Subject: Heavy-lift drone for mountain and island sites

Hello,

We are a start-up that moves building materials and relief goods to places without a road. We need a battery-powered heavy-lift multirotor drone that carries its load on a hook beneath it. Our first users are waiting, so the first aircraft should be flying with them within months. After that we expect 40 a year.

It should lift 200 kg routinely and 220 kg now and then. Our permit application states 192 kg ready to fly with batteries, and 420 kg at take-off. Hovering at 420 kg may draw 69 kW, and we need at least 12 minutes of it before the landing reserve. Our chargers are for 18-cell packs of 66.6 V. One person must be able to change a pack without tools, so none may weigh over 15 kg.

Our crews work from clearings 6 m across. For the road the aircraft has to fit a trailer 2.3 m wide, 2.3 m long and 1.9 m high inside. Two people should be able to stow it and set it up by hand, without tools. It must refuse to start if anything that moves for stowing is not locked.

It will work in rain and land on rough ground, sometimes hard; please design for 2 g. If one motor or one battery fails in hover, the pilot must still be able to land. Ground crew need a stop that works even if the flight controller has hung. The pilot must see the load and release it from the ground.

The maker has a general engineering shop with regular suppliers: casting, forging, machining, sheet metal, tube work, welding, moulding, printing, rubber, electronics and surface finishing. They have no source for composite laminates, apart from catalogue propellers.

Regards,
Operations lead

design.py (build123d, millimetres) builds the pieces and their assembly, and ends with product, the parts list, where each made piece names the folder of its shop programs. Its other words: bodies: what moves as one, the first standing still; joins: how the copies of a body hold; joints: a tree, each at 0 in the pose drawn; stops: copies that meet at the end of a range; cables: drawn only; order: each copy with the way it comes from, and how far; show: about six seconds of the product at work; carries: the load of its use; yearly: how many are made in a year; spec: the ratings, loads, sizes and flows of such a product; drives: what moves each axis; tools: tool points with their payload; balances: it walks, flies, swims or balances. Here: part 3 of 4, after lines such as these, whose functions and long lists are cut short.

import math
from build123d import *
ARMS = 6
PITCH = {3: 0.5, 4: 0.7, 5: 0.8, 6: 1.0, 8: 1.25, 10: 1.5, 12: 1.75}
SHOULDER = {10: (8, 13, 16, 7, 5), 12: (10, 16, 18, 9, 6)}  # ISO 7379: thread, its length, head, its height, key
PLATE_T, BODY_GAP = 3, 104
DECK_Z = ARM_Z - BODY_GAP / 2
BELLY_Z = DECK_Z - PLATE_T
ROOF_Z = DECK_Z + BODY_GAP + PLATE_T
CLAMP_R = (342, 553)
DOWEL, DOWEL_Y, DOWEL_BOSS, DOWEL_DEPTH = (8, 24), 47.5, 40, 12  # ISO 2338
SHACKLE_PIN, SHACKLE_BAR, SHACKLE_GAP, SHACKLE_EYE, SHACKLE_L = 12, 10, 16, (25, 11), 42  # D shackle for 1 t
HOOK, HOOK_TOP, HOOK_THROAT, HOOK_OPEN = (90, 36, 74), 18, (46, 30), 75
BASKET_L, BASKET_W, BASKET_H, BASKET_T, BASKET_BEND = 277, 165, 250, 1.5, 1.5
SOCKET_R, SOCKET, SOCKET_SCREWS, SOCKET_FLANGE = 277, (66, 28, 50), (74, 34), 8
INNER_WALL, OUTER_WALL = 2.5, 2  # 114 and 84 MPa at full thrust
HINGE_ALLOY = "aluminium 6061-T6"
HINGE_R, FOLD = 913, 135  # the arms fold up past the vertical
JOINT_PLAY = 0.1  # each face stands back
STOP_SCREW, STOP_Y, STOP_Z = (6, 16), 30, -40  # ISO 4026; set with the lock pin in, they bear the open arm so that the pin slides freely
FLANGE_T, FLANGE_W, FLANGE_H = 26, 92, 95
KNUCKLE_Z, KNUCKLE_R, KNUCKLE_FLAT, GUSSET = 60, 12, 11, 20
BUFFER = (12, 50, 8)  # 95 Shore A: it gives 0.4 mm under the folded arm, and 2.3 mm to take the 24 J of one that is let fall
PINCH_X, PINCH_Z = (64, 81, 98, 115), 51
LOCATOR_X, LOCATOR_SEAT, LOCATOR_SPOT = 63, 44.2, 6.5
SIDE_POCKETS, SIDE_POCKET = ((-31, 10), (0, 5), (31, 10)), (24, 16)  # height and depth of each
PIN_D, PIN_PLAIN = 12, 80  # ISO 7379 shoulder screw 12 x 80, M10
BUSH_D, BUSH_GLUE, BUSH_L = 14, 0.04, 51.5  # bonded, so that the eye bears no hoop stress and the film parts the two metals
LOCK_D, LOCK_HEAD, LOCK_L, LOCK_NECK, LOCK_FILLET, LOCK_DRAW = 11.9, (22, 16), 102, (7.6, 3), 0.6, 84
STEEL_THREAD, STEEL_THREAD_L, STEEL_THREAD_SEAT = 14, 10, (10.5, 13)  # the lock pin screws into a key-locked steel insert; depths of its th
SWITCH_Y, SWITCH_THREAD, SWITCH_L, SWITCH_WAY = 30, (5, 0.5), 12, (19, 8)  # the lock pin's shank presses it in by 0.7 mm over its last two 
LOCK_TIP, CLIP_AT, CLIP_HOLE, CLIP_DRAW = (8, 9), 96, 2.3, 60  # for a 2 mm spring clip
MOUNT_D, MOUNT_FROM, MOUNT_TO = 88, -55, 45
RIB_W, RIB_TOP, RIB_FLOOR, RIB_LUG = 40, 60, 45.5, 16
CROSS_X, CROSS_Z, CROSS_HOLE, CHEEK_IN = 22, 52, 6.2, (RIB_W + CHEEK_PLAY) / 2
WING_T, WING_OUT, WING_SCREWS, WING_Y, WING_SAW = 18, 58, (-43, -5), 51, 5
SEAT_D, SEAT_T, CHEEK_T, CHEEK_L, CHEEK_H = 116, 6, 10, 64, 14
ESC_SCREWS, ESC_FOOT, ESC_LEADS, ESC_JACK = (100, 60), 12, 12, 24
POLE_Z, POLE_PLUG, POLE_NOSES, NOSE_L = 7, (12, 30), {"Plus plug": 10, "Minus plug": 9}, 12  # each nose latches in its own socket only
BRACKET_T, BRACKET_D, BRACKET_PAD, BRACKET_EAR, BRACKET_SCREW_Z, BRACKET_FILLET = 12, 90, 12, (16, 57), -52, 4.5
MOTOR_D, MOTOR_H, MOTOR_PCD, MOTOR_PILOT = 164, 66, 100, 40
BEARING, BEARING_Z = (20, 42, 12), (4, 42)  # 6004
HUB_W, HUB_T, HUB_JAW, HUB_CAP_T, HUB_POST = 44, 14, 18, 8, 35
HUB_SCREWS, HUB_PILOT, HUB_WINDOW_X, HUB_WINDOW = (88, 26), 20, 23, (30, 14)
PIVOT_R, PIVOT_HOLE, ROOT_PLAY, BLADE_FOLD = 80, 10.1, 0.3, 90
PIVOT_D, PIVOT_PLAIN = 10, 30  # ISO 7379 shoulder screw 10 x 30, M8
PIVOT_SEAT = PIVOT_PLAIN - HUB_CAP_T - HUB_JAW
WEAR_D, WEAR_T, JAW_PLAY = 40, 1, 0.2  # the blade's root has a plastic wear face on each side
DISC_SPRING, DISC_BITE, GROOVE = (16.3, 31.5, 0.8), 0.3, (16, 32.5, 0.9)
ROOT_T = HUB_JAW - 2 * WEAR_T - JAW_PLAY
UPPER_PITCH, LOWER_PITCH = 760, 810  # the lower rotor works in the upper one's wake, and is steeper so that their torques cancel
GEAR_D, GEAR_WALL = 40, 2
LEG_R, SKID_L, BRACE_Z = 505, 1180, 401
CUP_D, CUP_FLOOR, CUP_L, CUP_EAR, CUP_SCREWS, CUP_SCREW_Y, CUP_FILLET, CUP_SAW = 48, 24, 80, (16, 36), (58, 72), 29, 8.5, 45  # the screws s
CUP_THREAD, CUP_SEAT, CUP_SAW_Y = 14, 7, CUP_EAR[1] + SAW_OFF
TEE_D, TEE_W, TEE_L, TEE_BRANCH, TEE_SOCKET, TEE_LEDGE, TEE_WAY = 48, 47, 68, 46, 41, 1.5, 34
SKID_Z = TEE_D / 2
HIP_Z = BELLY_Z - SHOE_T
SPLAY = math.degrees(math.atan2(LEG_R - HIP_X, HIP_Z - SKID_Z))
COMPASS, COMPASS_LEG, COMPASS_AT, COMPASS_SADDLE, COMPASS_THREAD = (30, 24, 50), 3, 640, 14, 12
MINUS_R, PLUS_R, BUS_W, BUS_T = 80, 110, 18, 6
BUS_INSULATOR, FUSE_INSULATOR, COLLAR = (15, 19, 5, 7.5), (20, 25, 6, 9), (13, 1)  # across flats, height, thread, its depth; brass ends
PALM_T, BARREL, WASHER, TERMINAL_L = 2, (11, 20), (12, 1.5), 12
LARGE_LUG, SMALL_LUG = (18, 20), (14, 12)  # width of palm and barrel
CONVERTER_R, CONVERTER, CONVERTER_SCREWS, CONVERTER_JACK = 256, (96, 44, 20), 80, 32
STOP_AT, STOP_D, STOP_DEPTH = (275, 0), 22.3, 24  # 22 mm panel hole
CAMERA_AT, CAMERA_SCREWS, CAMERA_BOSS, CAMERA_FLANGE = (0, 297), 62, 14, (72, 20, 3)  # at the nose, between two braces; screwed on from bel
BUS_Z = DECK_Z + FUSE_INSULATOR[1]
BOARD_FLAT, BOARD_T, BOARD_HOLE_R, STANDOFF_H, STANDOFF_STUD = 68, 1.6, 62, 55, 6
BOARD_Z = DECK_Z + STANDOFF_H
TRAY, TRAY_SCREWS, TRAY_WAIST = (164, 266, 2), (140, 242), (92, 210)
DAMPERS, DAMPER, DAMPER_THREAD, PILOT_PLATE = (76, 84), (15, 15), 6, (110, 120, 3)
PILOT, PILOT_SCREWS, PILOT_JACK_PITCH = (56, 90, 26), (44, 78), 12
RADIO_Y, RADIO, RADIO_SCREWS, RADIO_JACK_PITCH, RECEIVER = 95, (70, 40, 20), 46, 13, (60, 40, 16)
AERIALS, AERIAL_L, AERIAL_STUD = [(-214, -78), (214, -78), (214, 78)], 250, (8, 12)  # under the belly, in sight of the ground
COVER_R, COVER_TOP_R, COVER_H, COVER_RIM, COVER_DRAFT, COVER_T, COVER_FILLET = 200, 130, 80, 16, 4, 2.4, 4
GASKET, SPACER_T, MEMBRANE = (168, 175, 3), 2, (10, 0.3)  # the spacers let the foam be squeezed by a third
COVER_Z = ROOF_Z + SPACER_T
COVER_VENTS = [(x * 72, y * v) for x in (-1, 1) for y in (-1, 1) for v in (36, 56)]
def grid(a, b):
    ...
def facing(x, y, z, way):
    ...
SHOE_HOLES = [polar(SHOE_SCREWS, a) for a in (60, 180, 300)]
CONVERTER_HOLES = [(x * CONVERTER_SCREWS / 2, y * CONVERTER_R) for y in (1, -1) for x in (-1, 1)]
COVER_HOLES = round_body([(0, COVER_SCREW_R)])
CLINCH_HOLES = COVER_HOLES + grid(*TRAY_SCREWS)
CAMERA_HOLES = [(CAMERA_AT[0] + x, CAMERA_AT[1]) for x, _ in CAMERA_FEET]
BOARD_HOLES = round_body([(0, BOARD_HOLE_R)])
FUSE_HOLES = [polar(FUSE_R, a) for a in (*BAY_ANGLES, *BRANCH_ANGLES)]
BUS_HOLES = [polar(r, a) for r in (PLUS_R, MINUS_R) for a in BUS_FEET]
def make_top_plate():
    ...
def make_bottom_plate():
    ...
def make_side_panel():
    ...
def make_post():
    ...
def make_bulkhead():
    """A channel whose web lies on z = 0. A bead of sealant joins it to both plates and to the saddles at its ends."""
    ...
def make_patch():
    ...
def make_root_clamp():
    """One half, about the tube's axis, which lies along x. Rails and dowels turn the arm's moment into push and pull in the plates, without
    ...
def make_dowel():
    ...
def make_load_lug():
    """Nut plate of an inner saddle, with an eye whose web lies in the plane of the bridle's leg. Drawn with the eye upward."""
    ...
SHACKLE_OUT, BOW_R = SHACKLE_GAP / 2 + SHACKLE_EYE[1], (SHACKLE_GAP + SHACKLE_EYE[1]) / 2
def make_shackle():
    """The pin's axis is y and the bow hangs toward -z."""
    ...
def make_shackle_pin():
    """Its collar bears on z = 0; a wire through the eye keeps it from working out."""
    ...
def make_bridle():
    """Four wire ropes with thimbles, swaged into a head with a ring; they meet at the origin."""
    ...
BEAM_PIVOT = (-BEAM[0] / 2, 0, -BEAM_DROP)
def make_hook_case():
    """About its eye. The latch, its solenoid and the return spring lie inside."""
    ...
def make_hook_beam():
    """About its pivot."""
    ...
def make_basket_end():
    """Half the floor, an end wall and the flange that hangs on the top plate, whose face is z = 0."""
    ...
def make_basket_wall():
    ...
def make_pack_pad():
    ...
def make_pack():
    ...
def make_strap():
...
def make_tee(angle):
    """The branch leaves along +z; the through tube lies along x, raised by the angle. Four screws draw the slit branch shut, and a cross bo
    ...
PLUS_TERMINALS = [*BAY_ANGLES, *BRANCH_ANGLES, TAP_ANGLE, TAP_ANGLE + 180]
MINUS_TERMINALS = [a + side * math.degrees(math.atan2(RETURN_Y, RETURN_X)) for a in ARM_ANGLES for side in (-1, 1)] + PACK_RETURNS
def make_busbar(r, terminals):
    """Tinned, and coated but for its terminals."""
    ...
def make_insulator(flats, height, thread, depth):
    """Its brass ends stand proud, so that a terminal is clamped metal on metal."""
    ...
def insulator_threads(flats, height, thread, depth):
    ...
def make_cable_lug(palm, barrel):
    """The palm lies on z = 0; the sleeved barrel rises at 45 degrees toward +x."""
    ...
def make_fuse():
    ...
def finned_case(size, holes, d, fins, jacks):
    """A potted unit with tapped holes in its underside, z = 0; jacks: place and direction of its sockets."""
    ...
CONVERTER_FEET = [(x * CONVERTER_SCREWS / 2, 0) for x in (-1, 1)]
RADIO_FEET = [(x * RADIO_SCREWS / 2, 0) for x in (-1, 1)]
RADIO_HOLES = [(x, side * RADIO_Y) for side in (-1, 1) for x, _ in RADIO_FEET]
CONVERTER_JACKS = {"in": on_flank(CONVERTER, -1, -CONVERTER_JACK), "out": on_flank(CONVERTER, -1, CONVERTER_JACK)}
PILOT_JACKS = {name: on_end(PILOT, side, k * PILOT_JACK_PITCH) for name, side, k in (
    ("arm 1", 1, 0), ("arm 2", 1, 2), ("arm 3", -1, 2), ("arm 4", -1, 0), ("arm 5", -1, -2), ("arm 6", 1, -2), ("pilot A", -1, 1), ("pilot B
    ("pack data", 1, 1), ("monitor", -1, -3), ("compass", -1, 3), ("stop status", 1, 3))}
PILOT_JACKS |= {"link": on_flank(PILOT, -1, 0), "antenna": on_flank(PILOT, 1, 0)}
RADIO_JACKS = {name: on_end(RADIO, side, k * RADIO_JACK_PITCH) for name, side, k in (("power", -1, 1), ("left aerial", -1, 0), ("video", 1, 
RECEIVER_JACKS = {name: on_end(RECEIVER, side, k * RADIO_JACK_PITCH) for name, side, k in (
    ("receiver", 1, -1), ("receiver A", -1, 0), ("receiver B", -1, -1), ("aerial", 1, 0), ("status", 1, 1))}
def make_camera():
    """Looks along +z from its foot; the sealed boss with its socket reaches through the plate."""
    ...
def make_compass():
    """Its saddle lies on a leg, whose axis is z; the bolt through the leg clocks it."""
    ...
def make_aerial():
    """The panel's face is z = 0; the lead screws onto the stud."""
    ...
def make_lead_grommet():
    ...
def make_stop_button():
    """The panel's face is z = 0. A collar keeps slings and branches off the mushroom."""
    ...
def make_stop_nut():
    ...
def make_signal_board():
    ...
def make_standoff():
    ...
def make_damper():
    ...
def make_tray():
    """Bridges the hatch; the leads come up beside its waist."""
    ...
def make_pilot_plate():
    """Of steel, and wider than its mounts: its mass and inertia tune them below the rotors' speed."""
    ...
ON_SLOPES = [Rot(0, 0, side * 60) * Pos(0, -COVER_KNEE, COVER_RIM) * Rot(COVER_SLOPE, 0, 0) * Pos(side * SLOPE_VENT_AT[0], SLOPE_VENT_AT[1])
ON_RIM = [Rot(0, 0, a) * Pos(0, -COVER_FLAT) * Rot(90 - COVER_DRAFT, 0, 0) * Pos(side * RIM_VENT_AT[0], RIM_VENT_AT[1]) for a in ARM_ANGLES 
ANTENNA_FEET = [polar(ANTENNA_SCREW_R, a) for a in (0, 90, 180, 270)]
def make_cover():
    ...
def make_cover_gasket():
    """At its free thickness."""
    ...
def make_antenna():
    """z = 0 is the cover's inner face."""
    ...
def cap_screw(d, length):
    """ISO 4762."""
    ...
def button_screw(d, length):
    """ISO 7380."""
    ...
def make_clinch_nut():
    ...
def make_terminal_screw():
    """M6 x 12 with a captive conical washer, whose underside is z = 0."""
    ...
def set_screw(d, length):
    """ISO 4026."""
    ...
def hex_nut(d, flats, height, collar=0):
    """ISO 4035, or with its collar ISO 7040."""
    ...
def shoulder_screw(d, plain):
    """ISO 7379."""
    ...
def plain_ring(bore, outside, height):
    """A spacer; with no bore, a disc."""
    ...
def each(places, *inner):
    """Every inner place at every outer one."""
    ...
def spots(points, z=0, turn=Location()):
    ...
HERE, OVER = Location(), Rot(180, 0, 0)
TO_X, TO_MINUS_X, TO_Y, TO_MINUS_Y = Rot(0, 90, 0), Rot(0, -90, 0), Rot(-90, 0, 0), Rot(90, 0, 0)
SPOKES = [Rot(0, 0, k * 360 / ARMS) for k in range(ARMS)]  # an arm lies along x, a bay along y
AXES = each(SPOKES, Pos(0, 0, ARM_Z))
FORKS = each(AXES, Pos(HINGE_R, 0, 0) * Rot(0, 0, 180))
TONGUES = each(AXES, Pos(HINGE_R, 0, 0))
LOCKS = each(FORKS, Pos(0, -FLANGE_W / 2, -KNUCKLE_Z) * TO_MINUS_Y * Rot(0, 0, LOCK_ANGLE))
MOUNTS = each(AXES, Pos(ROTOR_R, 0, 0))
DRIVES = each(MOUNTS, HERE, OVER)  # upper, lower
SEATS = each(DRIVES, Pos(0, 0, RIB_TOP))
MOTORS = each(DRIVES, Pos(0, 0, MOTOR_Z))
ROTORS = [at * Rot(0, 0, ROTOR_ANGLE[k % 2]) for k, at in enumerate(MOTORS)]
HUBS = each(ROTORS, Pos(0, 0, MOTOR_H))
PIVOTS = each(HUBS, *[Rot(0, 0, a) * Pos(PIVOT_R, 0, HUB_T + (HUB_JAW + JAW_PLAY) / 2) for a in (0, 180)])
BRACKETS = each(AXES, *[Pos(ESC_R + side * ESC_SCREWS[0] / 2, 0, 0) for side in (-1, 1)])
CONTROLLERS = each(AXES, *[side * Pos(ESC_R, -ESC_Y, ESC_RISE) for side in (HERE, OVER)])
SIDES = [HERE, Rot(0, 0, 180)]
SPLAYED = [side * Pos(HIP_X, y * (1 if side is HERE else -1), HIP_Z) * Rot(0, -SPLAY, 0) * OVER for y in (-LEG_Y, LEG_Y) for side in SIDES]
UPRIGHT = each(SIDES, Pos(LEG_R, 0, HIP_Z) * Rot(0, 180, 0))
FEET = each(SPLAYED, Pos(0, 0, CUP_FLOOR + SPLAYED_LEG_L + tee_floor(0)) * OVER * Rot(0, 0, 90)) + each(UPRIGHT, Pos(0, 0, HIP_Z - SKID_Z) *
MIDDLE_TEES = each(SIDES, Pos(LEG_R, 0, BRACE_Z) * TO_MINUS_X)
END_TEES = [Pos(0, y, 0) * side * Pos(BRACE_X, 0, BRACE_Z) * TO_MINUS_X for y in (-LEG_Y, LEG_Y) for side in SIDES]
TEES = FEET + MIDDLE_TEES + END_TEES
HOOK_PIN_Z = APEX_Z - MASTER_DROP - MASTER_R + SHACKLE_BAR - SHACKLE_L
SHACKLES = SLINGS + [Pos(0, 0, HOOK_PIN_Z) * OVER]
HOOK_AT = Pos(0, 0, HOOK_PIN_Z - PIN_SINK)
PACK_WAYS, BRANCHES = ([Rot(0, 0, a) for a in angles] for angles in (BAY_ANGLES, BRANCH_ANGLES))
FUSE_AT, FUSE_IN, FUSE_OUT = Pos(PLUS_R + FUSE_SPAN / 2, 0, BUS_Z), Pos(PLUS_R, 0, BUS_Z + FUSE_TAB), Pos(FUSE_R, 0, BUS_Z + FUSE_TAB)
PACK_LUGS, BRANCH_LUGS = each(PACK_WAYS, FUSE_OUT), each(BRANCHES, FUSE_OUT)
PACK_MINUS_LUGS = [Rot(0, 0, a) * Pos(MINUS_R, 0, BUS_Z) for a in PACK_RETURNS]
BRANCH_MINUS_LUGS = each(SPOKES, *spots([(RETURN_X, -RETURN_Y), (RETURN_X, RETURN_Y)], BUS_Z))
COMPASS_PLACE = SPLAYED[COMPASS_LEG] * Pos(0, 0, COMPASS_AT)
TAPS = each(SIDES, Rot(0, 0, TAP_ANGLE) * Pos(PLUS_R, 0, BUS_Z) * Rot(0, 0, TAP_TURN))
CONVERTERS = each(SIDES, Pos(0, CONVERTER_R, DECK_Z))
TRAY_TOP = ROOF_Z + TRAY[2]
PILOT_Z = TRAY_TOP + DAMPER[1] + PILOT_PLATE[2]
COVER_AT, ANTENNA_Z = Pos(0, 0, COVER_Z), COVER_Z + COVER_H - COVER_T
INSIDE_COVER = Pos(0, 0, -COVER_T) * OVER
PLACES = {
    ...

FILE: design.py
    "Hinge locator": each(TONGUES, *[side * Pos(LOCATOR_X, -LOCATOR_SEAT, 0) * TO_MINUS_Y for side in SIDES[::-1]]),
    "Hinge bush": each(TONGUES, Pos(0, -BUSH_L / 2, KNUCKLE_Z) * TO_MINUS_Y),
    "Stop screw": each(TONGUES, *[Pos(STOP_SCREW[1] - JOINT_PLAY, y, STOP_Z) * TO_X for y in (-STOP_Y, STOP_Y)]),
    "Hinge pin": each(FORKS, Pos(0, -FLANGE_W / 2, KNUCKLE_Z) * TO_MINUS_Y),
    "Fold buffer": each(FORKS, Pos(FLANGE_T - BUFFER[0] / 2, 0, FLANGE_H / 2)),
    "Thread insert": each(FORKS, LOCK_EYE * Pos(0, 0, -STEEL_THREAD_SEAT[0])),
    "Lock switch": each(FORKS, SWITCH_SEAT),
    "Arm switch": each(FORKS, ARM_SWITCH_SEAT),
    "Fork grommet": each(FORKS, Pos(SWITCH_WAY[0], 0, -FLANGE_H / 2) * OVER),
    "Lock pin": LOCKS,
    "Safety clip": each(LOCKS, Pos(0, 0, -CLIP_AT) * OVER),
    "Controller bracket": BRACKETS,
    "Bracket screw": each(BRACKETS, Pos(0, -BRACKET_EAR[0] / 2, BRACKET_SCREW_Z) * TO_MINUS_Y),
    "Speed controller": CONTROLLERS,
    "Controller screw": each(CONTROLLERS, *[Pos(x, -ESC_FOOT, z) * TO_MINUS_Y for x, z in grid(*ESC_SCREWS)]),
    **{name: each(CONTROLLERS, at) for name, at in POLES.items()},
    "Phase plug": each(CONTROLLERS, PHASE_SOCKET),
    "Motor mount": MOUNTS,
    "Mount screw": each(MOUNTS, *spots([(x, side * WING_Y) for x in WING_SCREWS for side in (-1, 1)], WING_T / 2 - 1)),
    "Mount locator": each(MOUNTS, Pos(0, 0, RIB_FLOOR)),
    "Arm cap": each(MOUNTS, Pos(MOUNT_TO, 0, 0) * TO_X),
    "Motor seat": SEATS,
    "Cross bolt": each(DRIVES, *[Pos(x, -CHEEK_IN - CHEEK_T, CROSS_Z) * TO_MINUS_Y for x in (-CROSS_X, CROSS_X)]),
    "Motor screw": each(SEATS, *spots(MOTOR_HOLES, 0, OVER)),
    "Motor base": MOTORS,
    "Motor stator": MOTORS,
    "Motor bearing": each(MOTORS, *[Pos(0, 0, z) for z in BEARING_Z]),
    "Motor bell": ROTORS,
    "Motor magnet ring": ROTORS,
    "Hub base": HUBS,
    "Hub cap": each(HUBS, Pos(0, 0, HUB_T + HUB_JAW)),
    "Hub screw": each(HUBS, *spots(grid(*HUB_SCREWS), HUB_T + HUB_JAW + HUB_CAP_T)),
    "Disc spring": each(PIVOTS, Pos(0, 0, -ROOT_T / 2 - WEAR_T - JAW_PLAY - GROOVE[2])),
    "Blade screw": each(PIVOTS, Pos(0, 0, ROOT_T / 2 + WEAR_T + HUB_CAP_T)),
    "Upper blade": [at for k, at in enumerate(PIVOTS) if k % 4 < 2],
    "Lower blade": [at for k, at in enumerate(PIVOTS) if k % 4 >= 2],
    "Leg shoe": each(SPOKES, Pos(LEG_R, 0, HIP_Z)),
    "Shoe screw": each(SPOKES, *spots([(LEG_R + x, y) for x, y in SHOE_HOLES], BELLY_Z)),
    "Splayed socket": SPLAYED,
    "Upright socket": UPRIGHT,
    "Leg screw": each(SPLAYED + UPRIGHT, *[Pos(CUP_SEAT, CUP_SCREW_Y, z) * TO_X for z in CUP_SCREWS]),
    "Splayed leg": each(SPLAYED, Pos(0, 0, CUP_FLOOR)),
    "Upright leg": each(UPRIGHT, Pos(0, 0, CUP_FLOOR)),
    "Square tee": FEET + MIDDLE_TEES,
    "Slanted tee": END_TEES,
    "Tee screw": [at * Pos(x, -CUP_SEAT, z) * TO_MINUS_Y for tees, angle in ((FEET + MIDDLE_TEES, 0), (END_TEES, SPLAY)) for at in tees for x, z in tee_screws(angle)],
    "Tee bolt": each(TEES, Pos(0, -TEE_W / 2, 0) * TO_MINUS_Y),
    "Tee nut": each(TEES, Pos(0, TEE_W / 2, 0) * TO_Y),
    "End brace": each(END_TEES[::2], Pos(0, 0, tee_floor(SPLAY))),
    "Middle brace": each(MIDDLE_TEES[:1], Pos(0, 0, tee_floor(0))),
    "Skid": each(SIDES, Pos(LEG_R, -SKID_L / 2, SKID_Z) * TO_Y),
    "Skid plug": each(SIDES, Pos(LEG_R, SKID_L / 2, SKID_Z) * TO_Y, Pos(LEG_R, -SKID_L / 2, SKID_Z) * TO_MINUS_Y),
    "Bus insulator": spots(BUS_HOLES, DECK_Z),
    "Bus foot screw": spots(BUS_HOLES, BELLY_Z, OVER),
    "Fuse insulator": spots(FUSE_HOLES, DECK_Z),
    "Fuse foot screw": spots(FUSE_HOLES, BELLY_Z, OVER),
    "Plus busbar": [Pos(0, 0, BUS_Z - BUS_T)],
    "Minus busbar": [Pos(0, 0, BUS_Z - BUS_T)],
    "Busbar screw": spots(BUS_HOLES, BUS_Z),
    "Fuse": each(PACK_WAYS, FUSE_AT),
    "Controller fuse": each(BRANCHES, FUSE_AT),
    "Converter fuse": TAPS,
    "Cable lug": PACK_LUGS + PACK_MINUS_LUGS,
    "Controller lug": BRANCH_LUGS + BRANCH_MINUS_LUGS,
    "Terminal screw": each(PACK_WAYS + BRANCHES, FUSE_IN) + each(TAPS + BRANCH_LUGS + BRANCH_MINUS_LUGS + PACK_LUGS + PACK_MINUS_LUGS, Pos(0, 0, PALM_T)),
    "Deck screw": spots(CONVERTER_HOLES, BELLY_Z, OVER),
    "Converter": CONVERTERS,
    "Stop button": spots([STOP_AT], BELLY_Z, OVER),
    "Stop nut": spots([STOP_AT], DECK_Z),
    "Camera": spots([CAMERA_AT], BELLY_Z, OVER),
    "Camera screw": spots(CAMERA_HOLES, BELLY_Z - CAMERA_FLANGE[2], OVER),
    "Compass": [COMPASS_PLACE],
    "Compass screw": [COMPASS_PLACE * Pos(0, GEAR_D / 2, 0) * TO_Y],
    "Aerial": spots(AERIALS, BELLY_Z, OVER),
    "Aerial nut": spots(AERIALS, DECK_Z),
    "Standoff": spots(BOARD_HOLES, DECK_Z),
    "Signal board": [Pos(0, 0, BOARD_Z)],
    "Board screw": spots(BOARD_HOLES, BOARD_Z + BOARD_T),
    "Clinch nut": spots(CLINCH_HOLES, ROOF_Z - PLATE_T, OVER) + spots(grid(*DAMPERS), ROOF_Z, OVER),
    "Tray": [Pos(0, 0, ROOF_Z)],
    "Tray screw": spots(grid(*TRAY_SCREWS), TRAY_TOP),
    "Damper": spots(grid(*DAMPERS), TRAY_TOP),
    "Pilot plate": [Pos(0, 0, PILOT_Z - PILOT_PLATE[2])],
    "Damper screw": spots(grid(*DAMPERS), PILOT_Z),
    "Flight controller": [Pos(0, 0, PILOT_Z)],
    "Radio": [Pos(0, -RADIO_Y, TRAY_TOP)],
    "Stop receiver": [Pos(0, RADIO_Y, TRAY_TOP)],
    "Avionics screw": spots(grid(*PILOT_SCREWS), PILOT_Z - PILOT_PLATE[2], OVER) + spots(RADIO_HOLES, ROOF_Z, OVER),
    "Cover gasket": [Pos(0, 0, ROOF_Z)],
    "Cover spacer": spots(COVER_HOLES, ROOF_Z),
    "Cover": [COVER_AT],
    "Cover screw": spots(COVER_HOLES, COVER_Z + COVER_T),
    "Vent membrane": spots(COVER_VENTS, ANTENNA_Z, OVER) + each([COVER_AT * at for at in ON_RIM], INSIDE_COVER),
    "Antenna": [Pos(0, 0, ANTENNA_Z)],
    "Antenna screw": spots(ANTENNA_FEET, COVER_Z + COVER_H),
}

# Terminal screws have conical washers, screws in plastics a nylon patch and tee bolts a lock nut; all others, the shoulder screws too, are set with thread locker.
# Root bolts take 5 N m, hinge pins and cross bolts 10. Sleeve screws take 1.8 N m and the other pinch screws 1.5, and no more.
SCREWS = {
    "Post foot screw": ("ISO7380", 5, 12), "Post head screw": ("ISO7380", 5, 12), "Basket screw": ("ISO7380", 5, 12),
    "Root bolt": ("ISO4762", 6, 120), "Root locator": ("ISO4762", 5, 20), "Socket screw": ("ISO7380", 3, 10),
    "Saddle foot screw": ("ISO4762", 5, 10), "Saddle head screw": ("ISO7380", 5, 10), "Clamp screw": ("ISO4762", 5, 45),
    "Sleeve screw": ("ISO4762", 5, 16), "Hinge locator": ("ISO7380", 3, 6), "Mount locator": ("ISO7380", 5, 8), "Bracket screw": ("ISO4762", 4, 16),
    "Controller screw": ("ISO4762", 4, 20), "Mount screw": ("ISO4762", 5, 16), "Cross bolt": ("ISO4762", 6, 60),
    "Motor screw": ("ISO4762", 6, 16), "Hub screw": ("ISO4762", 6, 50),
    "Shoe screw": ("ISO4762", 6, 20), "Leg screw": ("ISO4762", 4, 14), "Tee screw": ("ISO4762", 4, 14), "Tee bolt": ("ISO4762", 5, 55),
    "Deck screw": ("ISO7380", 4, 12), "Busbar screw": ("ISO7380", 5, 12), "Bus foot screw": ("ISO7380", 5, 10), "Fuse foot screw": ("ISO7380", 6, 10),
    "Camera screw": ("ISO7380", 3, 6), "Compass screw": ("ISO4762", 5, 50), "Board screw": ("ISO7380", 3, 8), "Tray screw": ("ISO7380", 4, 8), "Damper screw": ("ISO7380", 4, 8),
    "Avionics screw": ("ISO7380", 3, 8), "Cover screw": ("ISO7380", 4, 10), "Antenna screw": ("ISO7380", 3, 8),
}


def placed(name, piece):
    return [at * piece for at in PLACES[name]]


def screws(name):
    standard, d, length = SCREWS[name]
    return placed(name, (cap_screw if standard == "ISO4762" else button_screw)(d, length))


if __name__ == "__main__":
    assembly = Compound(children=[
        *placed("Bottom plate", make_bottom_plate()),  # Bottom plate
        *placed("Top plate", make_top_plate()),  # Top plate
        *placed("Side panel", make_side_panel()),  # Side panel
        *placed("Post", make_post()),  # Post
        *screws("Post foot screw"),  # Post foot screw
        *screws("Post head screw"),  # Post head screw
        *placed("Bulkhead", make_bulkhead()),  # Bulkhead
        *placed("Patch", make_patch()),  # Patch
        *placed("Root clamp", make_root_clamp()),  # Root clamp
        *placed("Root dowel", make_dowel()),  # Root dowel
        *screws("Root bolt"),  # Root bolt
        *screws("Root locator"),  # Root locator
        *screws("Saddle foot screw"),  # Saddle foot screw
        *screws("Saddle head screw"),  # Saddle head screw
        *screws("Clamp screw"),  # Clamp screw
        *placed("Load lug", make_load_lug()),  # Load lug
        *placed("Shackle", make_shackle()),  # Shackle
        *placed("Shackle pin", make_shackle_pin()),  # Shackle pin
        *placed("Bridle", make_bridle()),  # Bridle
        *placed("Hook case", make_hook_case()),  # Hook case
        *placed("Hook beam", make_hook_beam()),  # Hook beam
        *placed("Lead grommet", make_lead_grommet()),  # Lead grommet
        *placed("Basket end", make_basket_end()),  # Basket end
        *placed("Basket wall", make_basket_wall()),  # Basket wall
        *screws("Basket screw"),  # Basket screw
        *placed("Pack pad", make_pack_pad()),  # Pack pad
        *placed("Battery pack", make_pack()),  # Battery pack
        *placed("Pack strap", make_strap()),  # Pack strap
        *placed("Pack socket", make_pack_socket()),  # Pack socket
        *screws("Socket screw"),  # Socket screw
        *placed("Pack plug", make_pack_plug()),  # Pack plug
        *placed("Inner tube", make_inner_tube()),  # Inner tube
        *placed("Outer tube", make_outer_tube()),  # Outer tube
        *placed("Inner insert", make_tube_insert(INNER_WALL)),  # Inner insert
        *placed("Outer insert", make_tube_insert(OUTER_WALL)),  # Outer insert
        *placed("Bung", make_bung()),  # Bung
        *placed("Lead tie", make_lead_tie()),  # Lead tie
        *placed("Lead guide", make_lead_guide()),  # Lead guide
        *placed("Cable grommet", make_grommet()),  # Cable grommet
        *placed("Hinge fork", make_hinge_fork()),  # Hinge fork
        *placed("Hinge tongue", make_hinge_tongue()),  # Hinge tongue
        *screws("Sleeve screw"),  # Sleeve screw
        *screws("Hinge locator"),  # Hinge locator
        *placed("Hinge bush", make_bush()),  # Hinge bush
        *placed("Stop screw", set_screw(*STOP_SCREW)),  # Stop screw
        *placed("Hinge pin", shoulder_screw(PIN_D, PIN_PLAIN)),  # Hinge pin
        *placed("Fold buffer", make_fold_buffer()),  # Fold buffer
        *placed("Thread insert", plain_ring(10, STEEL_THREAD, STEEL_THREAD_L)),  # Thread insert
        *placed("Lock switch", make_lock_switch()),  # Lock switch
        *placed("Arm switch", make_lock_switch(FLANGE_T + JOINT_PLAY)),  # Arm switch
        *placed("Fork grommet", make_fork_grommet()),  # Fork grommet
        *placed("Lock pin", make_lock_pin()),  # Lock pin
        *placed("Safety clip", make_safety_clip()),  # Safety clip
        *placed("Controller bracket", make_controller_bracket()),  # Controller bracket
        *screws("Bracket screw"),  # Bracket screw
        *placed("Speed controller", make_controller()),  # Speed controller
        *screws("Controller screw"),  # Controller screw
        *placed("Plus plug", make_pole_plug(POLE_NOSES["Plus plug"])),  # Plus plug
        *placed("Minus plug", make_pole_plug(POLE_NOSES["Minus plug"])),  # Minus plug
        *placed("Phase plug", make_phase_plug()),  # Phase plug
        *placed("Motor mount", make_motor_mount()),  # Motor mount
        *screws("Mount screw"),  # Mount screw
        *screws("Mount locator"),  # Mount locator
        *placed("Arm cap", make_arm_cap()),  # Arm cap
        *placed("Motor seat", make_motor_seat()),  # Motor seat
        *screws("Cross bolt"),  # Cross bolt
        *screws("Motor screw"),  # Motor screw
        *placed("Motor base", make_motor_base()),  # Motor base
        *placed("Motor stator", make_motor_stator()),  # Motor stator
        *placed("Motor bearing", make_motor_bearing()),  # Motor bearing
        *placed("Motor bell", make_motor_bell()),  # Motor bell
        *placed("Motor magnet ring", make_motor_ring()),  # Motor magnet ring
        *placed("Hub base", make_hub_base()),  # Hub base
        *placed("Hub cap", make_hub_cap()),  # Hub cap
        *screws("Hub screw"),  # Hub screw
        *placed("Disc spring", make_disc_spring()),  # Disc spring
        *placed("Blade screw", shoulder_screw(PIVOT_D, PIVOT_PLAIN)),  # Blade screw
        *placed("Upper blade", make_blade(1, UPPER_PITCH)),  # Upper blade
        *placed("Lower blade", make_blade(-1, LOWER_PITCH)),  # Lower blade
        *placed("Leg shoe", make_leg_shoe()),  # Leg shoe
        *screws("Shoe screw"),  # Shoe screw
        *placed("Splayed socket", make_leg_socket(SPLAY)),  # Splayed socket
        *placed("Upright socket", make_leg_socket(0)),  # Upright socket
        *screws("Leg screw"),  # Leg screw
        *placed("Splayed leg", make_gear_tube(SPLAYED_LEG_L, SPLAYED_HOLES)),  # Splayed leg
        *placed("Upright leg", make_gear_tube(UPRIGHT_LEG_L, UPRIGHT_HOLES)),  # Upright leg
        *placed("Square tee", make_tee(0)),  # Square tee
        *placed("Slanted tee", make_tee(SPLAY)),  # Slanted tee
        *screws("Tee screw"),  # Tee screw
        *screws("Tee bolt"),  # Tee bolt
        *placed("Tee nut", hex_nut(5, 8, 4.7, 1.5)),  # Tee nut
        *placed("End brace", make_gear_tube(END_BRACE_L)),  # End brace
        *placed("Middle brace", make_gear_tube(MIDDLE_BRACE_L)),  # Middle brace
        *placed("Skid", make_gear_tube(SKID_L, SKID_HOLES)),  # Skid
        *placed("Skid plug", make_skid_plug()),  # Skid plug
        *placed("Bus insulator", make_insulator(*BUS_INSULATOR)),  # Bus insulator
        *screws("Bus foot screw"),  # Bus foot screw
        *placed("Fuse insulator", make_insulator(*FUSE_INSULATOR)),  # Fuse insulator
        *screws("Fuse foot screw"),  # Fuse foot screw
        *screws("Deck screw"),  # Deck screw
        *placed("Plus busbar", make_busbar(PLUS_R, PLUS_TERMINALS)),  # Plus busbar
        *placed("Minus busbar", make_busbar(MINUS_R, MINUS_TERMINALS)),  # Minus busbar
        *screws("Busbar screw"),  # Busbar screw
        *placed("Fuse", make_fuse()),  # Fuse
        *placed("Controller fuse", make_fuse()),  # Controller fuse
        *placed("Converter fuse", make_cable_lug(*SMALL_LUG)),  # Converter fuse
        *placed("Cable lug", make_cable_lug(*LARGE_LUG)),  # Cable lug
        *placed("Controller lug", make_cable_lug(*SMALL_LUG)),  # Controller lug
        *placed("Terminal screw", make_terminal_screw()),  # Terminal screw
        *placed("Converter", finned_case(CONVERTER, CONVERTER_FEET, 4, 11, CONVERTER_JACKS)),  # Converter
        *placed("Stop button", make_stop_button()),  # Stop button
        *placed("Stop nut", make_stop_nut()),  # Stop nut
        *placed("Camera", make_camera()),  # Camera
        *screws("Camera screw"),  # Camera screw
        *placed("Compass", make_compass()),  # Compass
        *screws("Compass screw"),  # Compass screw
        *placed("Aerial", make_aerial()),  # Aerial
        *placed("Aerial nut", hex_nut(8, 13, 4)),  # Aerial nut
        *placed("Standoff", make_standoff()),  # Standoff
        *placed("Signal board", make_signal_board()),  # Signal board
        *screws("Board screw"),  # Board screw
        *placed("Clinch nut", make_clinch_nut()),  # Clinch nut
        *placed("Damper", make_damper()),  # Damper
        *placed("Tray", make_tray()),  # Tray
        *screws("Tray screw"),  # Tray screw
        *placed("Pilot plate", make_pilot_plate()),  # Pilot plate
        *screws("Damper screw"),  # Damper screw
        *placed("Flight controller", finned_case(PILOT, grid(*PILOT_SCREWS), 3, 3, PILOT_JACKS)),  # Flight controller
        *placed("Radio", finned_case(RADIO, RADIO_FEET, 3, 7, RADIO_JACKS)),  # Radio
        *placed("Stop receiver", finned_case(RECEIVER, RADIO_FEET, 3, 3, RECEIVER_JACKS)),  # Stop receiver
        *screws("Avionics screw"),  # Avionics screw
        *placed("Cover gasket", make_cover_gasket()),  # Cover gasket
        *placed("Cover spacer", plain_ring(4.3, 8, SPACER_T)),  # Cover spacer
        *placed("Cover", make_cover()),  # Cover
        *placed("Vent membrane", plain_ring(0, *MEMBRANE)),  # Vent membrane
        *screws("Cover screw"),  # Cover screw
        *placed("Antenna", make_antenna()),  # Antenna
        *screws("Antenna screw"),  # Antenna screw
    ])


# ---------------------------------------------------------------- product

WHITE, SLATE, BLACKED = "#f4f4f4 paint", "#97979d paint", "#2b2b31 paint"
METAL, GREY, DARK = (f"{colour} anodised aluminium" for colour in ("#dcdcde", "#8a8a90", "#2b2b31"))
PLATED = "#35363a zinc steel"
ALLOY, TUBING = "aluminium 7075-T6", "aluminium 6061-T6"
MOTOR = "outrunner motor 45 rpm/V 18S 12 kW, 36 slots, 42 magnets, two 6004 bearings"
CARGO_HOOK = "electric cargo hook for 500 kg, 12 V 1 A, with its own latch and return spring"


def made(name, material, finish, **more):
    return name, {"folder": name.lower().replace(" ", "_"), "material": material, "finish": finish, **more}


def bought(name, what, material, finish, grams, **more):
    return name, {"bought": what, "material": material, "finish": finish, "grams": grams, **more}


def tapped(d, points, z0, z1, male=False):
    return [{"male": male, "d": d, "pitch": PITCH.get(d, 1), "from": [x, y, z0], "to": [x, y, z1]} for x, y in points]


def thread_at(place, d, pitch, z0, z1, male=False):
    return [{"male": male, "d": d, "pitch": pitch, "from": list((place * Pos(0, 0, z0)).position), "to": list((place * Pos(0, 0, z1)).position)}]


ORIGIN = [(0, 0)]
FORK_THREADS = thread_at(HINGE_EYE, 10, PITCH[10], PIN_PLAIN - FLANGE_W, 0) + thread_at(LOCK_EYE, STEEL_THREAD, PITCH[10], -STEEL_THREAD_SEAT[0], 0)
PIECES = dict([
    made("Bottom plate", ALLOY, WHITE), made("Top plate", ALLOY, WHITE), made("Side panel", ALLOY, SLATE),
    made("Post", TUBING, METAL), made("Root clamp", ALLOY, DARK), made("Load lug", ALLOY, METAL), made("Bulkhead", "aluminium 5052-H32", DARK),

    made("Basket end", "aluminium 5052-H32", SLATE), made("Basket wall", "aluminium 5052-H32", SLATE), made("Pack pad", "foam", "black foam"),
    made("Inner tube", ALLOY, WHITE), made("Outer tube", ALLOY, WHITE), made("Bung", "rubber EPDM", "black rubber"), made("Lead guide", "PA12", "#55555a plastic"),
    made("Inner insert", TUBING, METAL), made("Outer insert", TUBING, METAL), made("Fold buffer", "TPU", "black rubber"),
    made("Hinge fork", HINGE_ALLOY, METAL, threads=FORK_THREADS + thread_at(SWITCH_SEAT, *SWITCH_THREAD, 0, PIN_D / 2 - KNUCKLE_R)
         + thread_at(ARM_SWITCH_SEAT, *SWITCH_THREAD, 0, (SIDE_POCKET[1] - FLANGE_T) / 2)),
    made("Hinge tongue", HINGE_ALLOY, METAL), made("Hinge bush", "phosphor bronze", "bronze"),
    made("Lock pin", "stainless steel 420", "stainless steel", threads=tapped(10, ORIGIN, -LOCK_SHANK - LOCK_NECK[1], LOCK_THREAD_END, True)),
    made("Controller bracket", ALLOY, DARK), made("Motor mount", ALLOY, METAL), made("Arm cap", TUBING, GREY), made("Motor seat", ALLOY, GREY),
    made("Hub base", ALLOY, GREY, threads=tapped(8, [(-PIVOT_R, 0), (PIVOT_R, 0)], HUB_T - PIVOT_SEAT, 0)),
    made("Hub cap", ALLOY, GREY),
    made("Leg shoe", ALLOY, METAL), made("Splayed socket", ALLOY, METAL), made("Upright socket", ALLOY, METAL),
    made("Splayed leg", TUBING, METAL), made("Upright leg", TUBING, METAL), made("Square tee", ALLOY, METAL), made("Slanted tee", ALLOY, METAL),
    made("End brace", TUBING, WHITE), made("Middle brace", TUBING, WHITE), made("Skid", TUBING, WHITE),
    made("Plus busbar", "copper", "#8a2a26 paint"), made("Minus busbar", "copper", BLACKED), made("Pilot plate", "stainless steel 304", "stainless steel"),
    made("Signal board", "FR4", "green"), made("Tray", ALLOY, DARK), made("Cover", "ASA", "#e6e6e8 plastic"), made("Cover gasket", "foam", "black foam"),
    bought("Battery pack", "semi-solid lithium battery pack 18S 66.6 V 55 Ah with handles, thermistors and a protection board with shunt, CAN link, precharge and a main switch on an enable line", "PVC", "#9c9ca2 plastic", 12000),
    bought("Pack strap", "cam-buckle webbing strap 25 mm", "fabric", "black fabric", 35),
    bought("Pack socket", "sealed finger-proof anti-spark panel socket, 2 poles, 250 A, 400 A peak, 100 V, and 4 signal pins", "PA6-GF30", "#3a3a3e plastic", 70, threads=tapped(3, grid(*SOCKET_SCREWS), 0, -SOCKET_FLANGE)),
    bought("Pack plug", "anti-spark keyed plug with latch, 2 poles, 250 A, 400 A peak, 100 V, and 4 signal pins", "PA6-GF30", "#d8d8dc plastic", 50),
    bought("Cable grommet", "oval membrane grommet for a 60 x 29 opening in a 2 wall", "rubber", "black rubber", 7),
    bought("Fork grommet", "slit rubber bush for a 3 mm lead in an 8 mm hole", "rubber", "black rubber", 0.6),
    bought("Lead tie", "cable tie 4.8 wide, weatherproof", "PA6", "black plastic", 0.6, flexible=True),
    bought("Lead grommet", "rubber grommet for an 8 mm hole in a 3 mm wall", "rubber", "black rubber", 0.5),
    bought("Patch", "self-adhesive waterproof polyester membrane, 44 x 36", "PET", "#55555a plastic", 0.3),
    bought("Shackle", "D shackle for 1 t, 10 mm bow", "steel", "zinc steel", 110,
           threads=[{"male": False, "d": SHACKLE_PIN, "pitch": PITCH[SHACKLE_PIN], "from": [0, SHACKLE_GAP / 2, 0], "to": [0, SHACKLE_OUT, 0]}]),
    bought("Shackle pin", "screw collar pin M12 of a shackle", "steel", "zinc steel", 45, threads=tapped(SHACKLE_PIN, ORIGIN, -SHACKLE_OUT - SHACKLE_GAP / 2, -2 * SHACKLE_OUT, True)),
    bought("Bridle", "four-leg sling of 6 mm wire rope with thimbles and ring, for 800 kg", "steel", "zinc steel", 750),
    bought("Hook case", CARGO_HOOK, "aluminium", "#d9772a paint", 560),
    bought("Hook beam", CARGO_HOOK, "stainless steel 304", "stainless steel", 130),
    bought("Disc spring", "disc spring DIN 2093 C 31.5 x 16.3 x 0.8", "stainless spring steel 301", "stainless steel", 3.6, flexible=True),
    bought("Hinge pin", "shoulder screw ISO 7379 12 x 80, M10", "steel", PLATED, 95, threads=tapped(10, ORIGIN, -PIN_PLAIN, -PIN_PLAIN - SHOULDER[PIN_D][1], True)),
    bought("Thread insert", "key-locking thread insert M10 in M14 x 1.5, 10 long, zinc-nickel plated", "steel", PLATED, 5,
           threads=thread_at(HERE, STEEL_THREAD, PITCH[10], 0, STEEL_THREAD_L, True) + tapped(10, ORIGIN, 0, STEEL_THREAD_L)),
    bought("Lock switch", "sealed plunger switch M5 x 0.5, normally open, 24 V 20 mA, 1.5 mm stroke, with keyed socket", "stainless steel 304", "stainless steel", 7,
           threads=thread_at(HERE, *SWITCH_THREAD, 0, 1 + LOCK_D / 2 - KNUCKLE_R, True)),
    bought("Arm switch", "sealed plunger switch M5 x 0.5 with 25 mm barrel, normally open, 24 V 20 mA, 1.5 mm stroke, with keyed socket", "stainless steel 304", "stainless steel", 10,
           threads=thread_at(HERE, *SWITCH_THREAD, 0, 1 - FLANGE_T - JOINT_PLAY, True)),
    bought("Safety clip", "spring cotter clip, 2 mm wire, for an 8 mm pin", "stainless spring steel 301", "stainless steel", 3, flexible=True),
    bought("Blade screw", "shoulder screw ISO 7379 10 x 30, M8", "steel", PLATED, 32, threads=tapped(8, ORIGIN, -PIVOT_PLAIN, -PIVOT_PLAIN - SHOULDER[PIVOT_D][1], True)),
    bought("Speed controller", "potted speed controller 18S 81 V 200 A, 300 A peak, with sealed power and phase sockets and an opto-isolated PWM input on a keyed socket", "aluminium", BLACKED, 850),
    bought("Plus plug", "sealed latching single-pole plug for 16 mm2, 150 A, 300 A peak, 100 V, keyed for plus", "PA6-GF30", "#30303a plastic", 14),
    bought("Minus plug", "sealed latching single-pole plug for 16 mm2, 150 A, 300 A peak, 100 V, keyed for minus", "PA6-GF30", "#30303a plastic", 14),
    bought("Phase plug", "sealed keyed plug with latch, 3 poles for 16 mm2, 150 A, 300 A peak, 100 V", "PA6-GF30", "#30303a plastic", 35),
    bought("Motor base", MOTOR, "aluminium", "#c8c9d4 anodised aluminium", 430, threads=tapped(6, MOTOR_HOLES, 0, 13)),
    bought("Motor stator", MOTOR, "copper", "copper", 1450),
    bought("Motor bearing", MOTOR, "steel", "steel", 69),
    bought("Motor bell", MOTOR, "aluminium", "#d9dbee anodised aluminium", 480, threads=tapped(6, grid(*HUB_SCREWS), MOTOR_H, BEARING_Z[1] + BEARING[2] + 1)),
    bought("Motor magnet ring", MOTOR, "steel", "#474b5c paint", 650),
    bought("Upper blade", "folding carbon propeller blade 63 x 30 with wear faces, clockwise", "carbon fibre", WHITE, 340),
    bought("Lower blade", "folding carbon propeller blade 63 x 32 with wear faces, anticlockwise", "carbon fibre", WHITE, 340),
    bought("Skid plug", "ribbed tube end plug for 40 x 2", "rubber", "#8c8c90 rubber", 12),
    bought("Fuse", "bolt-down fuse 300 A 100 V", "copper", "#30303a plastic", 14),
    bought("Controller fuse", "bolt-down fuse 150 A 100 V", "copper", "#d9772a plastic", 13),
    bought("Converter fuse", "sealed fuse 3 A 125 V with M6 ring terminal", "copper", "#30303a plastic", 8),
    bought("Bus insulator", "standoff insulator 19 high, M5, glass polyester with brass ends", "bakelite", "#8a2a26 plastic", 10, threads=insulator_threads(*BUS_INSULATOR)),
    bought("Fuse insulator", "standoff insulator 25 high, M6, glass polyester with brass ends", "bakelite", "#8a2a26 plastic", 22, threads=insulator_threads(*FUSE_INSULATOR)),
    bought("Cable lug", "crimp cable lug 50 mm2, M6, 45 degrees, with shrink sleeve", "copper", "tin", 22),
    bought("Controller lug", "crimp cable lug 16 mm2, M6, 45 degrees, with shrink sleeve", "copper", "tin", 9),
    bought("Terminal screw", "button head screw M6 x 12 with captive conical washer", "steel", PLATED, 5, threads=tapped(6, ORIGIN, 0, WASHER[1] - TERMINAL_L, True)),
    bought("Converter", "potted DC-DC converter 40 to 100 V in, 12 V 5 A out, with a sense output of its input voltage", "aluminium", BLACKED, 130, threads=tapped(4, CONVERTER_FEET, 0, 12)),
    bought("Stop button", "latching stop button 22 mm with guard collar, two positively opening normally closed contacts, 24 V 3 A", "PA6", "red plastic", 45, threads=tapped(22, ORIGIN, 0, -14, True)),
    bought("Stop nut", "panel nut M22 x 1", "brass", "brass", 6, threads=tapped(22, ORIGIN, 0, 4)),
    bought("Camera", "load camera 12 V 2 W", "aluminium", BLACKED, 70),
    bought("Compass", "sealed three-axis compass with CAN link, 5 V 0.2 W, on a saddle for 40 mm tube", "ASA", "white plastic", 35,
           threads=thread_at(facing(0, -GEAR_D / 2, 0, (0, 1, 0)), 5, PITCH[5], 0, -COMPASS_THREAD)),
    bought("Standoff", "hexagon spacer M3 x 55, male and female", "aluminium", METAL, 4,
           threads=tapped(3, ORIGIN, 0, -STANDOFF_STUD, True) + tapped(3, ORIGIN, STANDOFF_H, STANDOFF_H - 9)),
    bought("Damper", "silicone gel mount 15 x 15, 0.3 N/mm, M4 stud and M4 bush", "silicone", "black rubber", 7,
           threads=tapped(4, ORIGIN, 0, -DAMPER_THREAD, True) + tapped(4, ORIGIN, DAMPER[1], DAMPER[1] - DAMPER_THREAD)),
    bought("Cover spacer", "nylon spacer 8 x 4.3 x 2", "PA6", "white plastic", 0.1),
    bought("Vent membrane", "self-adhesive waterproof vent, polyester membrane, 10 across", "PET", "#55555a plastic", 0.05),
    bought("Flight controller", "flight controller 5 V 3 W with two power inputs that read the bus voltage, two CAN ports, switch inputs, twelve PWM outputs, one switched output, three inertial sensors and barometer", "aluminium", "#d9772a paint", 110, threads=tapped(3, grid(*PILOT_SCREWS), 0, 9)),
    bought("Radio", "control and video radio 12 V 6 W with two aerial sockets", "aluminium", BLACKED, 90, threads=tapped(3, RADIO_FEET, 0, 9)),
    bought("Stop receiver", "receiver of a hand-held stop button, 869 MHz, 12 V 1 W, two normally closed and two normally open relay contacts, and a status output", "aluminium", "#c0281e paint", 55, threads=tapped(3, RADIO_FEET, 0, 9)),
    bought("Aerial", "flexible dual-band whip aerial, 250 long, with sealed M8 stud", "TPU", "black plastic", 30, threads=tapped(AERIAL_STUD[0], ORIGIN, 0, -AERIAL_STUD[1], True)),
    bought("Antenna", "RTK satellite antenna with face seal 5 V 1 W", "ASA", "white plastic", 110, threads=tapped(3, ANTENNA_FEET, 0, -6)),
    ("Clinch nut", {"bought": "CLINCH M4"}),
    ("Tee nut", {"bought": "ISO7040 M5", "finish": PLATED}),
    ("Aerial nut", {"bought": "ISO4035 M8"}),
    ("Stop screw", {"bought": f"ISO4026 M{STOP_SCREW[0]}x{STOP_SCREW[1]}"}),
    ("Root dowel", {"bought": f"ISO2338 {DOWEL[0]}x{DOWEL[1]}"}),
    *[(name, {"bought": f"{standard} M{d}x{length}", "finish": PLATED}) for name, (standard, d, length) in SCREWS.items()],
])
PIECES["Compass screw"] |= {"material": "stainless steel 316", "finish": "stainless steel"}  # not magnetic


def every(name):
    return [f"{name}-{k + 1}" for k in range(len(PLACES[name]))]


def share(name, k, of=ARMS):
    """The copies that belong to arm k, or to number k of so many rotors or blades."""
    count = len(PLACES[name]) // of
    return every(name)[k * count:(k + 1) * count]


def one(name, k):
    return f"{name}-{k + 1}"


def blade(k):
    return one("Lower blade" if k % 4 >= 2 else "Upper blade", k // 4 * 2 + k % 2)


def point(place, *p):
    return [round(v, 3) for v in (place * Pos(*p)).position]


def way(place, *v):
    return [round(c, 6) for c in (place * Pos(*v)).position - place.position]


def drive(k):
    return f"{('upper', 'lower')[k % 2]} rotor {k // 2 + 1}"


ARM_PIECES = ["Outer tube", "Outer insert", "Cable grommet", "Lead tie", "Plus plug", "Minus plug", "Phase plug",
              "Hinge tongue", "Hinge bush", "Stop screw", "Controller bracket", "Bracket screw", "Speed controller", "Controller screw", "Motor mount",
              "Mount screw", "Mount locator", "Arm cap", "Motor seat", "Cross bolt", "Motor screw", "Motor base", "Motor stator", "Motor bearing"]
ROTOR_PIECES = ["Motor bell", "Motor magnet ring", "Hub base", "Hub cap", "Hub screw", "Disc spring", "Blade screw"]
LOCK_OUT = LOCK_DRAW / PITCH[10] * 360
bodies, joints, stops, joins, drives = {"frame": ["Bottom plate-1"]}, [], [], [], []

for k in range(ARMS):
    arm, lock, clip, fork, tongue = f"arm {k + 1}", f"lock {k + 1}", f"clip {k + 1}", one("Hinge fork", k), one("Hinge tongue", k)
    inner, outer, buffer, guides = one("Inner tube", k), one("Outer tube", k), one("Fold buffer", k), share("Lead guide", k)
    bodies[arm] = [c for name in ARM_PIECES for c in share(name, k)] + guides[1:] + share("Sleeve screw", k)[len(PINCH_X):] + share("Hinge locator", k)[1:]
    bodies[lock], bodies[clip] = [one("Lock pin", k)], [one("Safety clip", k)]
    joints += [
        {"name": lock, "type": "screw", "on": "frame", "moves": lock, "at": point(LOCKS[k], 0, 0, 0), "axis": way(LOCKS[k], 0, 0, 1),
         "pitch": PITCH[10], "range": [0, LOCK_OUT], "comes_out": True, "after": {clip: CLIP_DRAW}},
        {"name": clip, "type": "slide", "on": "frame", "moves": clip, "at": point(LOCKS[k], 0, 0, -CLIP_AT), "axis": way(LOCKS[k], 1, 0, 0), "range": [0, CLIP_DRAW], "loose": True},
        {"name": f"fold {k + 1}", "type": "hinge", "on": "frame", "moves": arm, "at": point(TONGUES[k], 0, 0, KNUCKLE_Z), "axis": way(TONGUES[k], 0, -1, 0),
         "range": [0, FOLD], "after": {clip: CLIP_DRAW, lock: LOCK_OUT}}]
    stops += [{"joint": f"fold {k + 1}", "at": at, "between": pair} for at, pair in ((0, [share("Stop screw", k)[0], fork]), (FOLD, [tongue, buffer]))]
    joins += [[c, inner, "clamp"] for c in [fork] + share("Root clamp", k)] + [[c, outer, "clamp"] for c in [tongue, one("Motor mount", k)] + share("Controller bracket", k)]
    joins += [[c, d, "glue"] for c, d in zip(guides + [buffer], (fork, tongue, fork))] + [[one("Arm cap", k), outer, "glue"]]
    joins += [[one("Inner insert", k), inner, "glue"], [one("Outer insert", k), outer, "glue"]]
    joins += [[one("Bung", k), inner, "press"], [one("Fork grommet", k), fork, "press"]]
    joins += [[*pair, "press"] for name in (*POLES, "Phase plug") for pair in zip(share(name, k), share("Speed controller", k))]  # held by contacts and latch, and pulled by hand
    joins += [[c, share("Root clamp", k)[0], "press"] for c in share("Root dowel", k)]  # m6 in reamed holes
    joins += [[one("Hinge bush", k), tongue, "glue"]] + [[c, outer, "press"] for c in share("Cable grommet", k)]
    joins += [[one(name, k), plate, "glue"] for name in ("Side panel", "Bulkhead") for plate in ("Bottom plate-1", "Top plate-1")]  # the panels keep the plates' narrow rims from buckling
    joins += [[end, wall, "weld"] for end in share("Basket end", k) for wall in share("Basket wall", k)]  # TIG stitches
    joins += [[one("Pack pad", k), end, "glue"] for end in share("Basket end", k)]
    joins += [[one("Pack strap", k), c, "tie"] for c in [one("Battery pack", k)] + share("Basket end", k)]  # drawn tight in its cam buckle, and opened to change the pack
    joins += [[one("Pack plug", k), one("Pack socket", k), "press"]]  # held by its contacts and its latch, and pulled by hand

ROOF_PATCHES, COVER_PATCHES = every("Patch")[:-len(ON_SLOPES)], every("Patch")[-len(ON_SLOPES):]
ROOF_NUTS, TRAY_NUTS = every("Clinch nut")[:len(CLINCH_HOLES)], every("Clinch nut")[len(CLINCH_HOLES):]
joins += [[c, "Top plate-1", "press"] for c in ROOF_NUTS] + [[c, "Tray-1", "press"] for c in TRAY_NUTS] + [[c, "Bottom plate-1", "press"] for c in every("Lead grommet")]
joins += [[c, "Bridle-1", "linked"] for c in every("Shackle")]
joins += [[c, "Top plate-1", "glue"] for c in ["Cover gasket-1"] + ROOF_PATCHES] + [[c, "Cover-1", "glue"] for c in every("Vent membrane") + COVER_PATCHES]

bodies["hook swing"], bodies["hook"] = ["Hook case-1"], ["Hook beam-1"]
joints += [{"name": "hook swing", "type": "hinge", "on": "frame", "moves": "hook swing", "at": [0, 0, HOOK_PIN_Z], "axis": [0, 1, 0], "slack": True},
           {"name": "hook", "type": "hinge", "on": "hook swing", "moves": "hook", "at": point(HOOK_AT, *BEAM_PIVOT), "axis": [0, 1, 0], "range": [0, HOOK_OPEN], "holds_by": ["Hook case-1", "Hook beam-1"]}]

for k in range(2 * ARMS):
    bodies[drive(k)] = [c for name in ROTOR_PIECES for c in share(name, k, 2 * ARMS)]
    joints.append({"name": drive(k), "type": "hinge", "on": f"arm {k // 2 + 1}", "moves": drive(k), "at": point(MOTORS[k], 0, 0, MOTOR_H / 2), "axis": way(MOTORS[k], 0, 0, -1)})
    drives.append({"joint": drive(k), "by": [one("Motor base", k), one("Motor bell", k)], "rated": 30, "peak": 48, "speed": 2150 * 6})

for k, at in enumerate(PIVOTS):
    name = f"blade {k + 1}"
    bodies[name] = [blade(k)]
    joints.append({"name": name, "type": "hinge", "on": drive(k // 2), "moves": name, "at": point(at, 0, 0, 0), "axis": way(at, 0, 0, 1),
                   "range": [-BLADE_FOLD, BLADE_FOLD], "holds_by": [one("Disc spring", k), blade(k)]})

LEGS = every("Splayed leg") + every("Upright leg")
CUPS = every("Splayed socket") + every("Upright socket")
FOOT_TEES, BRACE_TEES = every("Square tee")[:ARMS], every("Slanted tee") + every("Square tee")[ARMS:]
BRACES = every("End brace") + every("Middle brace")
for k, leg in enumerate(LEGS):
    joins += [[c, leg, "clamp"] for c in (CUPS[k], FOOT_TEES[k])] + [[BRACE_TEES[k], BRACES[k // 2], "clamp"]]
joins += [[c, one("Skid", k // 2), "press"] for k, c in enumerate(every("Skid plug"))]


def put(copies, travel=40, side=(0, 0, 1)):
    """Steps that bring each copy in from that side of its own frame."""
    steps = {}
    for copy in every(copies) if isinstance(copies, str) else copies:
        name, _, number = copy.rpartition("-")
        steps.setdefault(tuple(way(PLACES[name][int(number) - 1], *side)), []).append(copy)
    return [{"put": together, "from": list(direction), "travel": travel} for direction, together in steps.items()]


def group(name, steps, direction, travel):
    return [{"group": name, "steps": steps}, {"put": ["@" + name], "from": list(direction), "travel": travel}]


def first(*copies):
    return [{"put": list(copies)}]


ABOVE, BELOW, OUTWARD, INWARD = (0, 0, 1), (0, 0, -1), (1, 0, 0), (-1, 0, 0)


def hip(k):
    """The shoe and the socket under arm k."""
    cup = min(range(ARMS), key=lambda i: ((SPLAYED + UPRIGHT)[i].position - PLACES["Leg shoe"][k].position).length)
    return group(f"hip {k + 1}", first(CUPS[cup]) + put([one("Leg shoe", k)]) + put(share("Shoe screw", k)), BELOW, 40)


def trestle(k):
    """One leg goes into its socket, the brace slides up it, and the other leg goes in through the brace's tee."""
    pair, hips = slice(2 * k, 2 * k + 2), SPLAYED + UPRIGHT
    brace = group(f"brace {k + 1}", first(BRACES[k]) + put(BRACE_TEES[pair], 60, BELOW), way(hips[2 * k], *ABOVE), 400)
    return put([LEGS[2 * k]], 60) + brace + put([LEGS[2 * k + 1]], 420) + put(FOOT_TEES[pair], 60, BELOW)


def gear():
    """Built on the body, so that it takes its places from the sockets; the pinch screws are drawn up last."""
    return trestle(0) + trestle(1) + trestle(2) + put("Skid", SKID_L, BELOW) + put("Skid plug") + put("Tee bolt", 60) + put("Tee nut", 15) + put("Leg screw") + put("Tee screw")


def inner_arm(k):
    """The loom is finished and tested on the bench, with its lugs, plugs, coil and cord; it goes in at the root, plugs first, and the bung is laid round it."""
    fork = first(one("Hinge fork", k)) + put(share("Lead guide", k)[:1], 130, OUTWARD) + put([one(name, k) for name in ("Fold buffer", "Thread insert", "Lock switch", "Arm switch")])
    steps = first(one("Inner tube", k)) + put([one("Inner insert", k)], 120, BELOW) + group(f"fork {k + 1}", fork, way(AXES[k], *OUTWARD), 110)
    return group(f"inner arm {k + 1}", steps + put(share("Hinge locator", k)[:1]) + put(share("Sleeve screw", k)[:len(PINCH_X)])
                 + put([one("Bung", k)], 20, BELOW) + put([one("Fork grommet", k)]), ABOVE, 100)


def motor(k):
    unit = [c for name in ("Motor base", "Motor stator", "Motor bearing", "Motor bell", "Motor magnet ring") for c in share(name, k, 2 * ARMS)]
    return group(f"motor {k + 1}", first(*unit) + put([one("Motor seat", k)], 20, BELOW) + put(share("Motor screw", k, 2 * ARMS)), way(MOTORS[k], *ABOVE), 40)


def outer_arm(k):
    tongue = first(one("Hinge tongue", k)) + put(share("Lead guide", k)[1:], 130, OUTWARD) + put(share("Hinge bush", k), 60) + put(share("Stop screw", k), 20, BELOW)
    steps = first(one("Outer tube", k)) + put([one("Outer insert", k)], 120, BELOW) + group(f"tongue {k + 1}", tongue, way(AXES[k], *INWARD), 110)
    steps += put(share("Controller bracket", k), 300, OUTWARD) + put([one("Motor mount", k)], 110, OUTWARD) + put([one("Arm cap", k)])
    steps += put(share("Hinge locator", k)[1:] + share("Mount locator", k) + share("Sleeve screw", k)[len(PINCH_X):] + share("Mount screw", k) + share("Bracket screw", k))
    steps += put(share("Speed controller", k), 40, (0, -1, 0)) + put(share("Controller screw", k), 90) + motor(2 * k) + motor(2 * k + 1) + put(share("Cross bolt", k), 70)
    return group(f"outer arm {k + 1}", steps + put(share("Phase plug", k), 20), way(AXES[k], *OUTWARD), 40)


def basket(k):
    ends, walls = share("Basket end", k), share("Basket wall", k)
    return group(f"basket {k + 1}", first(walls[0]) + put(ends[:1], 40, OUTWARD) + put(ends[1:], 40, OUTWARD) + put(walls[1:], 20, BELOW), ABOVE, BASKET_H + 10)


def for_arms(steps):
    return [step for k in range(ARMS) for step in steps(k)]


ROOT_BOLTS = [[c for k in range(ARMS) for c in share("Root bolt", k)[4 * saddle:4 * saddle + 4]] for saddle in range(len(CLAMP_R))]
PILOT_FEET, RADIO_BOLTS = every("Avionics screw")[:-len(RADIO_HOLES)], every("Avionics screw")[-len(RADIO_HOLES):]
LUG_SCREWS = len(PLACES["Controller lug"]) + len(PLACES["Cable lug"])
FUSE_SCREWS, ARM_LUG_SCREWS, PACK_LUG_SCREWS = every("Terminal screw")[:-LUG_SCREWS], every("Terminal screw")[-LUG_SCREWS:-2 * ARMS], every("Terminal screw")[-2 * ARMS:]
# The packs' lugs come with the sockets in the roof, and reach their fuses through the hatch
pack_lugs = [{"put": [one("Cable lug", k)], "path": [[0, 0, 25], way(at, -80, 0, 0), [0, 0, 80]]} for k, at in enumerate(PACK_LUGS)] + put(every("Cable lug")[ARMS:], 100)
# Once an outer arm hangs in its fork, the loom's plugs are drawn out at its entries and through the grommets
pole_plugs = [{"put": [one(name, n) for name in POLES], "path": [way(at, -NOSE_L - 8, 0, 0), way(at, 0, -80, 0)]} for n, at in enumerate(CONTROLLERS)]
pilot = group("pilot", first("Pilot plate-1") + put("Flight controller") + put(PILOT_FEET), ABOVE, 30)

order = [
    *first("Bottom plate-1"), *put("Post"), *put("Post foot screw"), *put("Stop button"), *put("Stop nut"), *put("Camera"), *put("Camera screw"), *put("Lead grommet"),
    *put("Converter"), *put("Deck screw"), *put("Bus insulator"), *put("Bus foot screw"), *put("Fuse insulator"), *put("Fuse foot screw"),
    *put("Plus busbar"), *put("Minus busbar"), *put("Busbar screw"), *put("Fuse"), *put("Controller fuse"), *put("Converter fuse"), *put(FUSE_SCREWS),
    *put("Standoff"), *put("Aerial"), *put("Aerial nut"),
    *put(every("Root clamp")[::2], 60, BELOW), *put("Root locator"), *put("Saddle foot screw"), *put("Root dowel"),
    *for_arms(inner_arm), *put(every("Root clamp")[1::2], 60), *put("Clamp screw", 70), *put("Controller lug"), *put(ARM_LUG_SCREWS),
    *put("Bulkhead", 110, (0, -1, 0)), *put("Side panel", 20, (0, 1, 0)),
    *group("roof", first("Top plate-1") + put(ROOF_NUTS) + put(ROOF_PATCHES) + put("Pack socket", 20, BELOW) + put("Socket screw"), ABOVE, 70),
    *put("Post head screw"), *put("Saddle head screw"), *pack_lugs, *put(PACK_LUG_SCREWS, 100), *put("Signal board", 60), *put("Board screw", 60),
    *put("Load lug"), *put(ROOT_BOLTS[0], 130), *for_arms(hip), *put(ROOT_BOLTS[1], 130), *gear(), *put("Compass", 20, (0, -1, 0)), *put("Compass screw", 60),
    *for_arms(outer_arm), *put("Hinge pin", 110), *put("Lock pin", 110), *put("Safety clip", CLIP_DRAW, OUTWARD),
    *put("Cable grommet", 20, (0, -1, 0)), *pole_plugs, {"put": every("Lead tie"), "in_place": "tied"},
    *for_arms(basket), *put("Basket screw"), *put("Pack pad", BASKET_H),
    *group("avionics", first("Tray-1") + put(TRAY_NUTS) + put("Radio") + put("Stop receiver") + put(RADIO_BOLTS) + put("Damper") + pilot + put("Damper screw"), ABOVE, 40),
    *put("Tray screw"), *put("Cover gasket", 60), *put("Cover spacer"),
    *group("lid", first("Cover-1") + put("Vent membrane", 20) + put(COVER_PATCHES, 20) + put("Antenna", 90, BELOW) + put("Antenna screw"), ABOVE, 90), *put("Cover screw"),
    *put("Hub base"), *put("Disc spring"), *put("Upper blade"), *put("Lower blade"),
    *put("Hub cap"), *put("Hub screw", 60), *put("Blade screw", 50),
    *put(every("Shackle")[:-1], 30, BELOW), {"put": ["Bridle-1"], "in_place": "threaded"}, *put(every("Shackle pin")[:-1], 40),
    {"put": every("Shackle")[-1:], "turn": {"at": point(SHACKLES[-1], 0, 0, BOW_R - SHACKLE_L), "axis": [1, 0, 0], "angle": 90}, "path": [[0, 0, 5.5], [0, -60, 0]]},
    {"put": ["Hook case-1", "Hook beam-1"], "from": list(BELOW), "travel": 40}, *put(every("Shackle pin")[-1:], 40),
    *put("Battery pack", BASKET_H), {"put": every("Pack strap"), "in_place": "threaded"}, *put("Pack plug"),
]
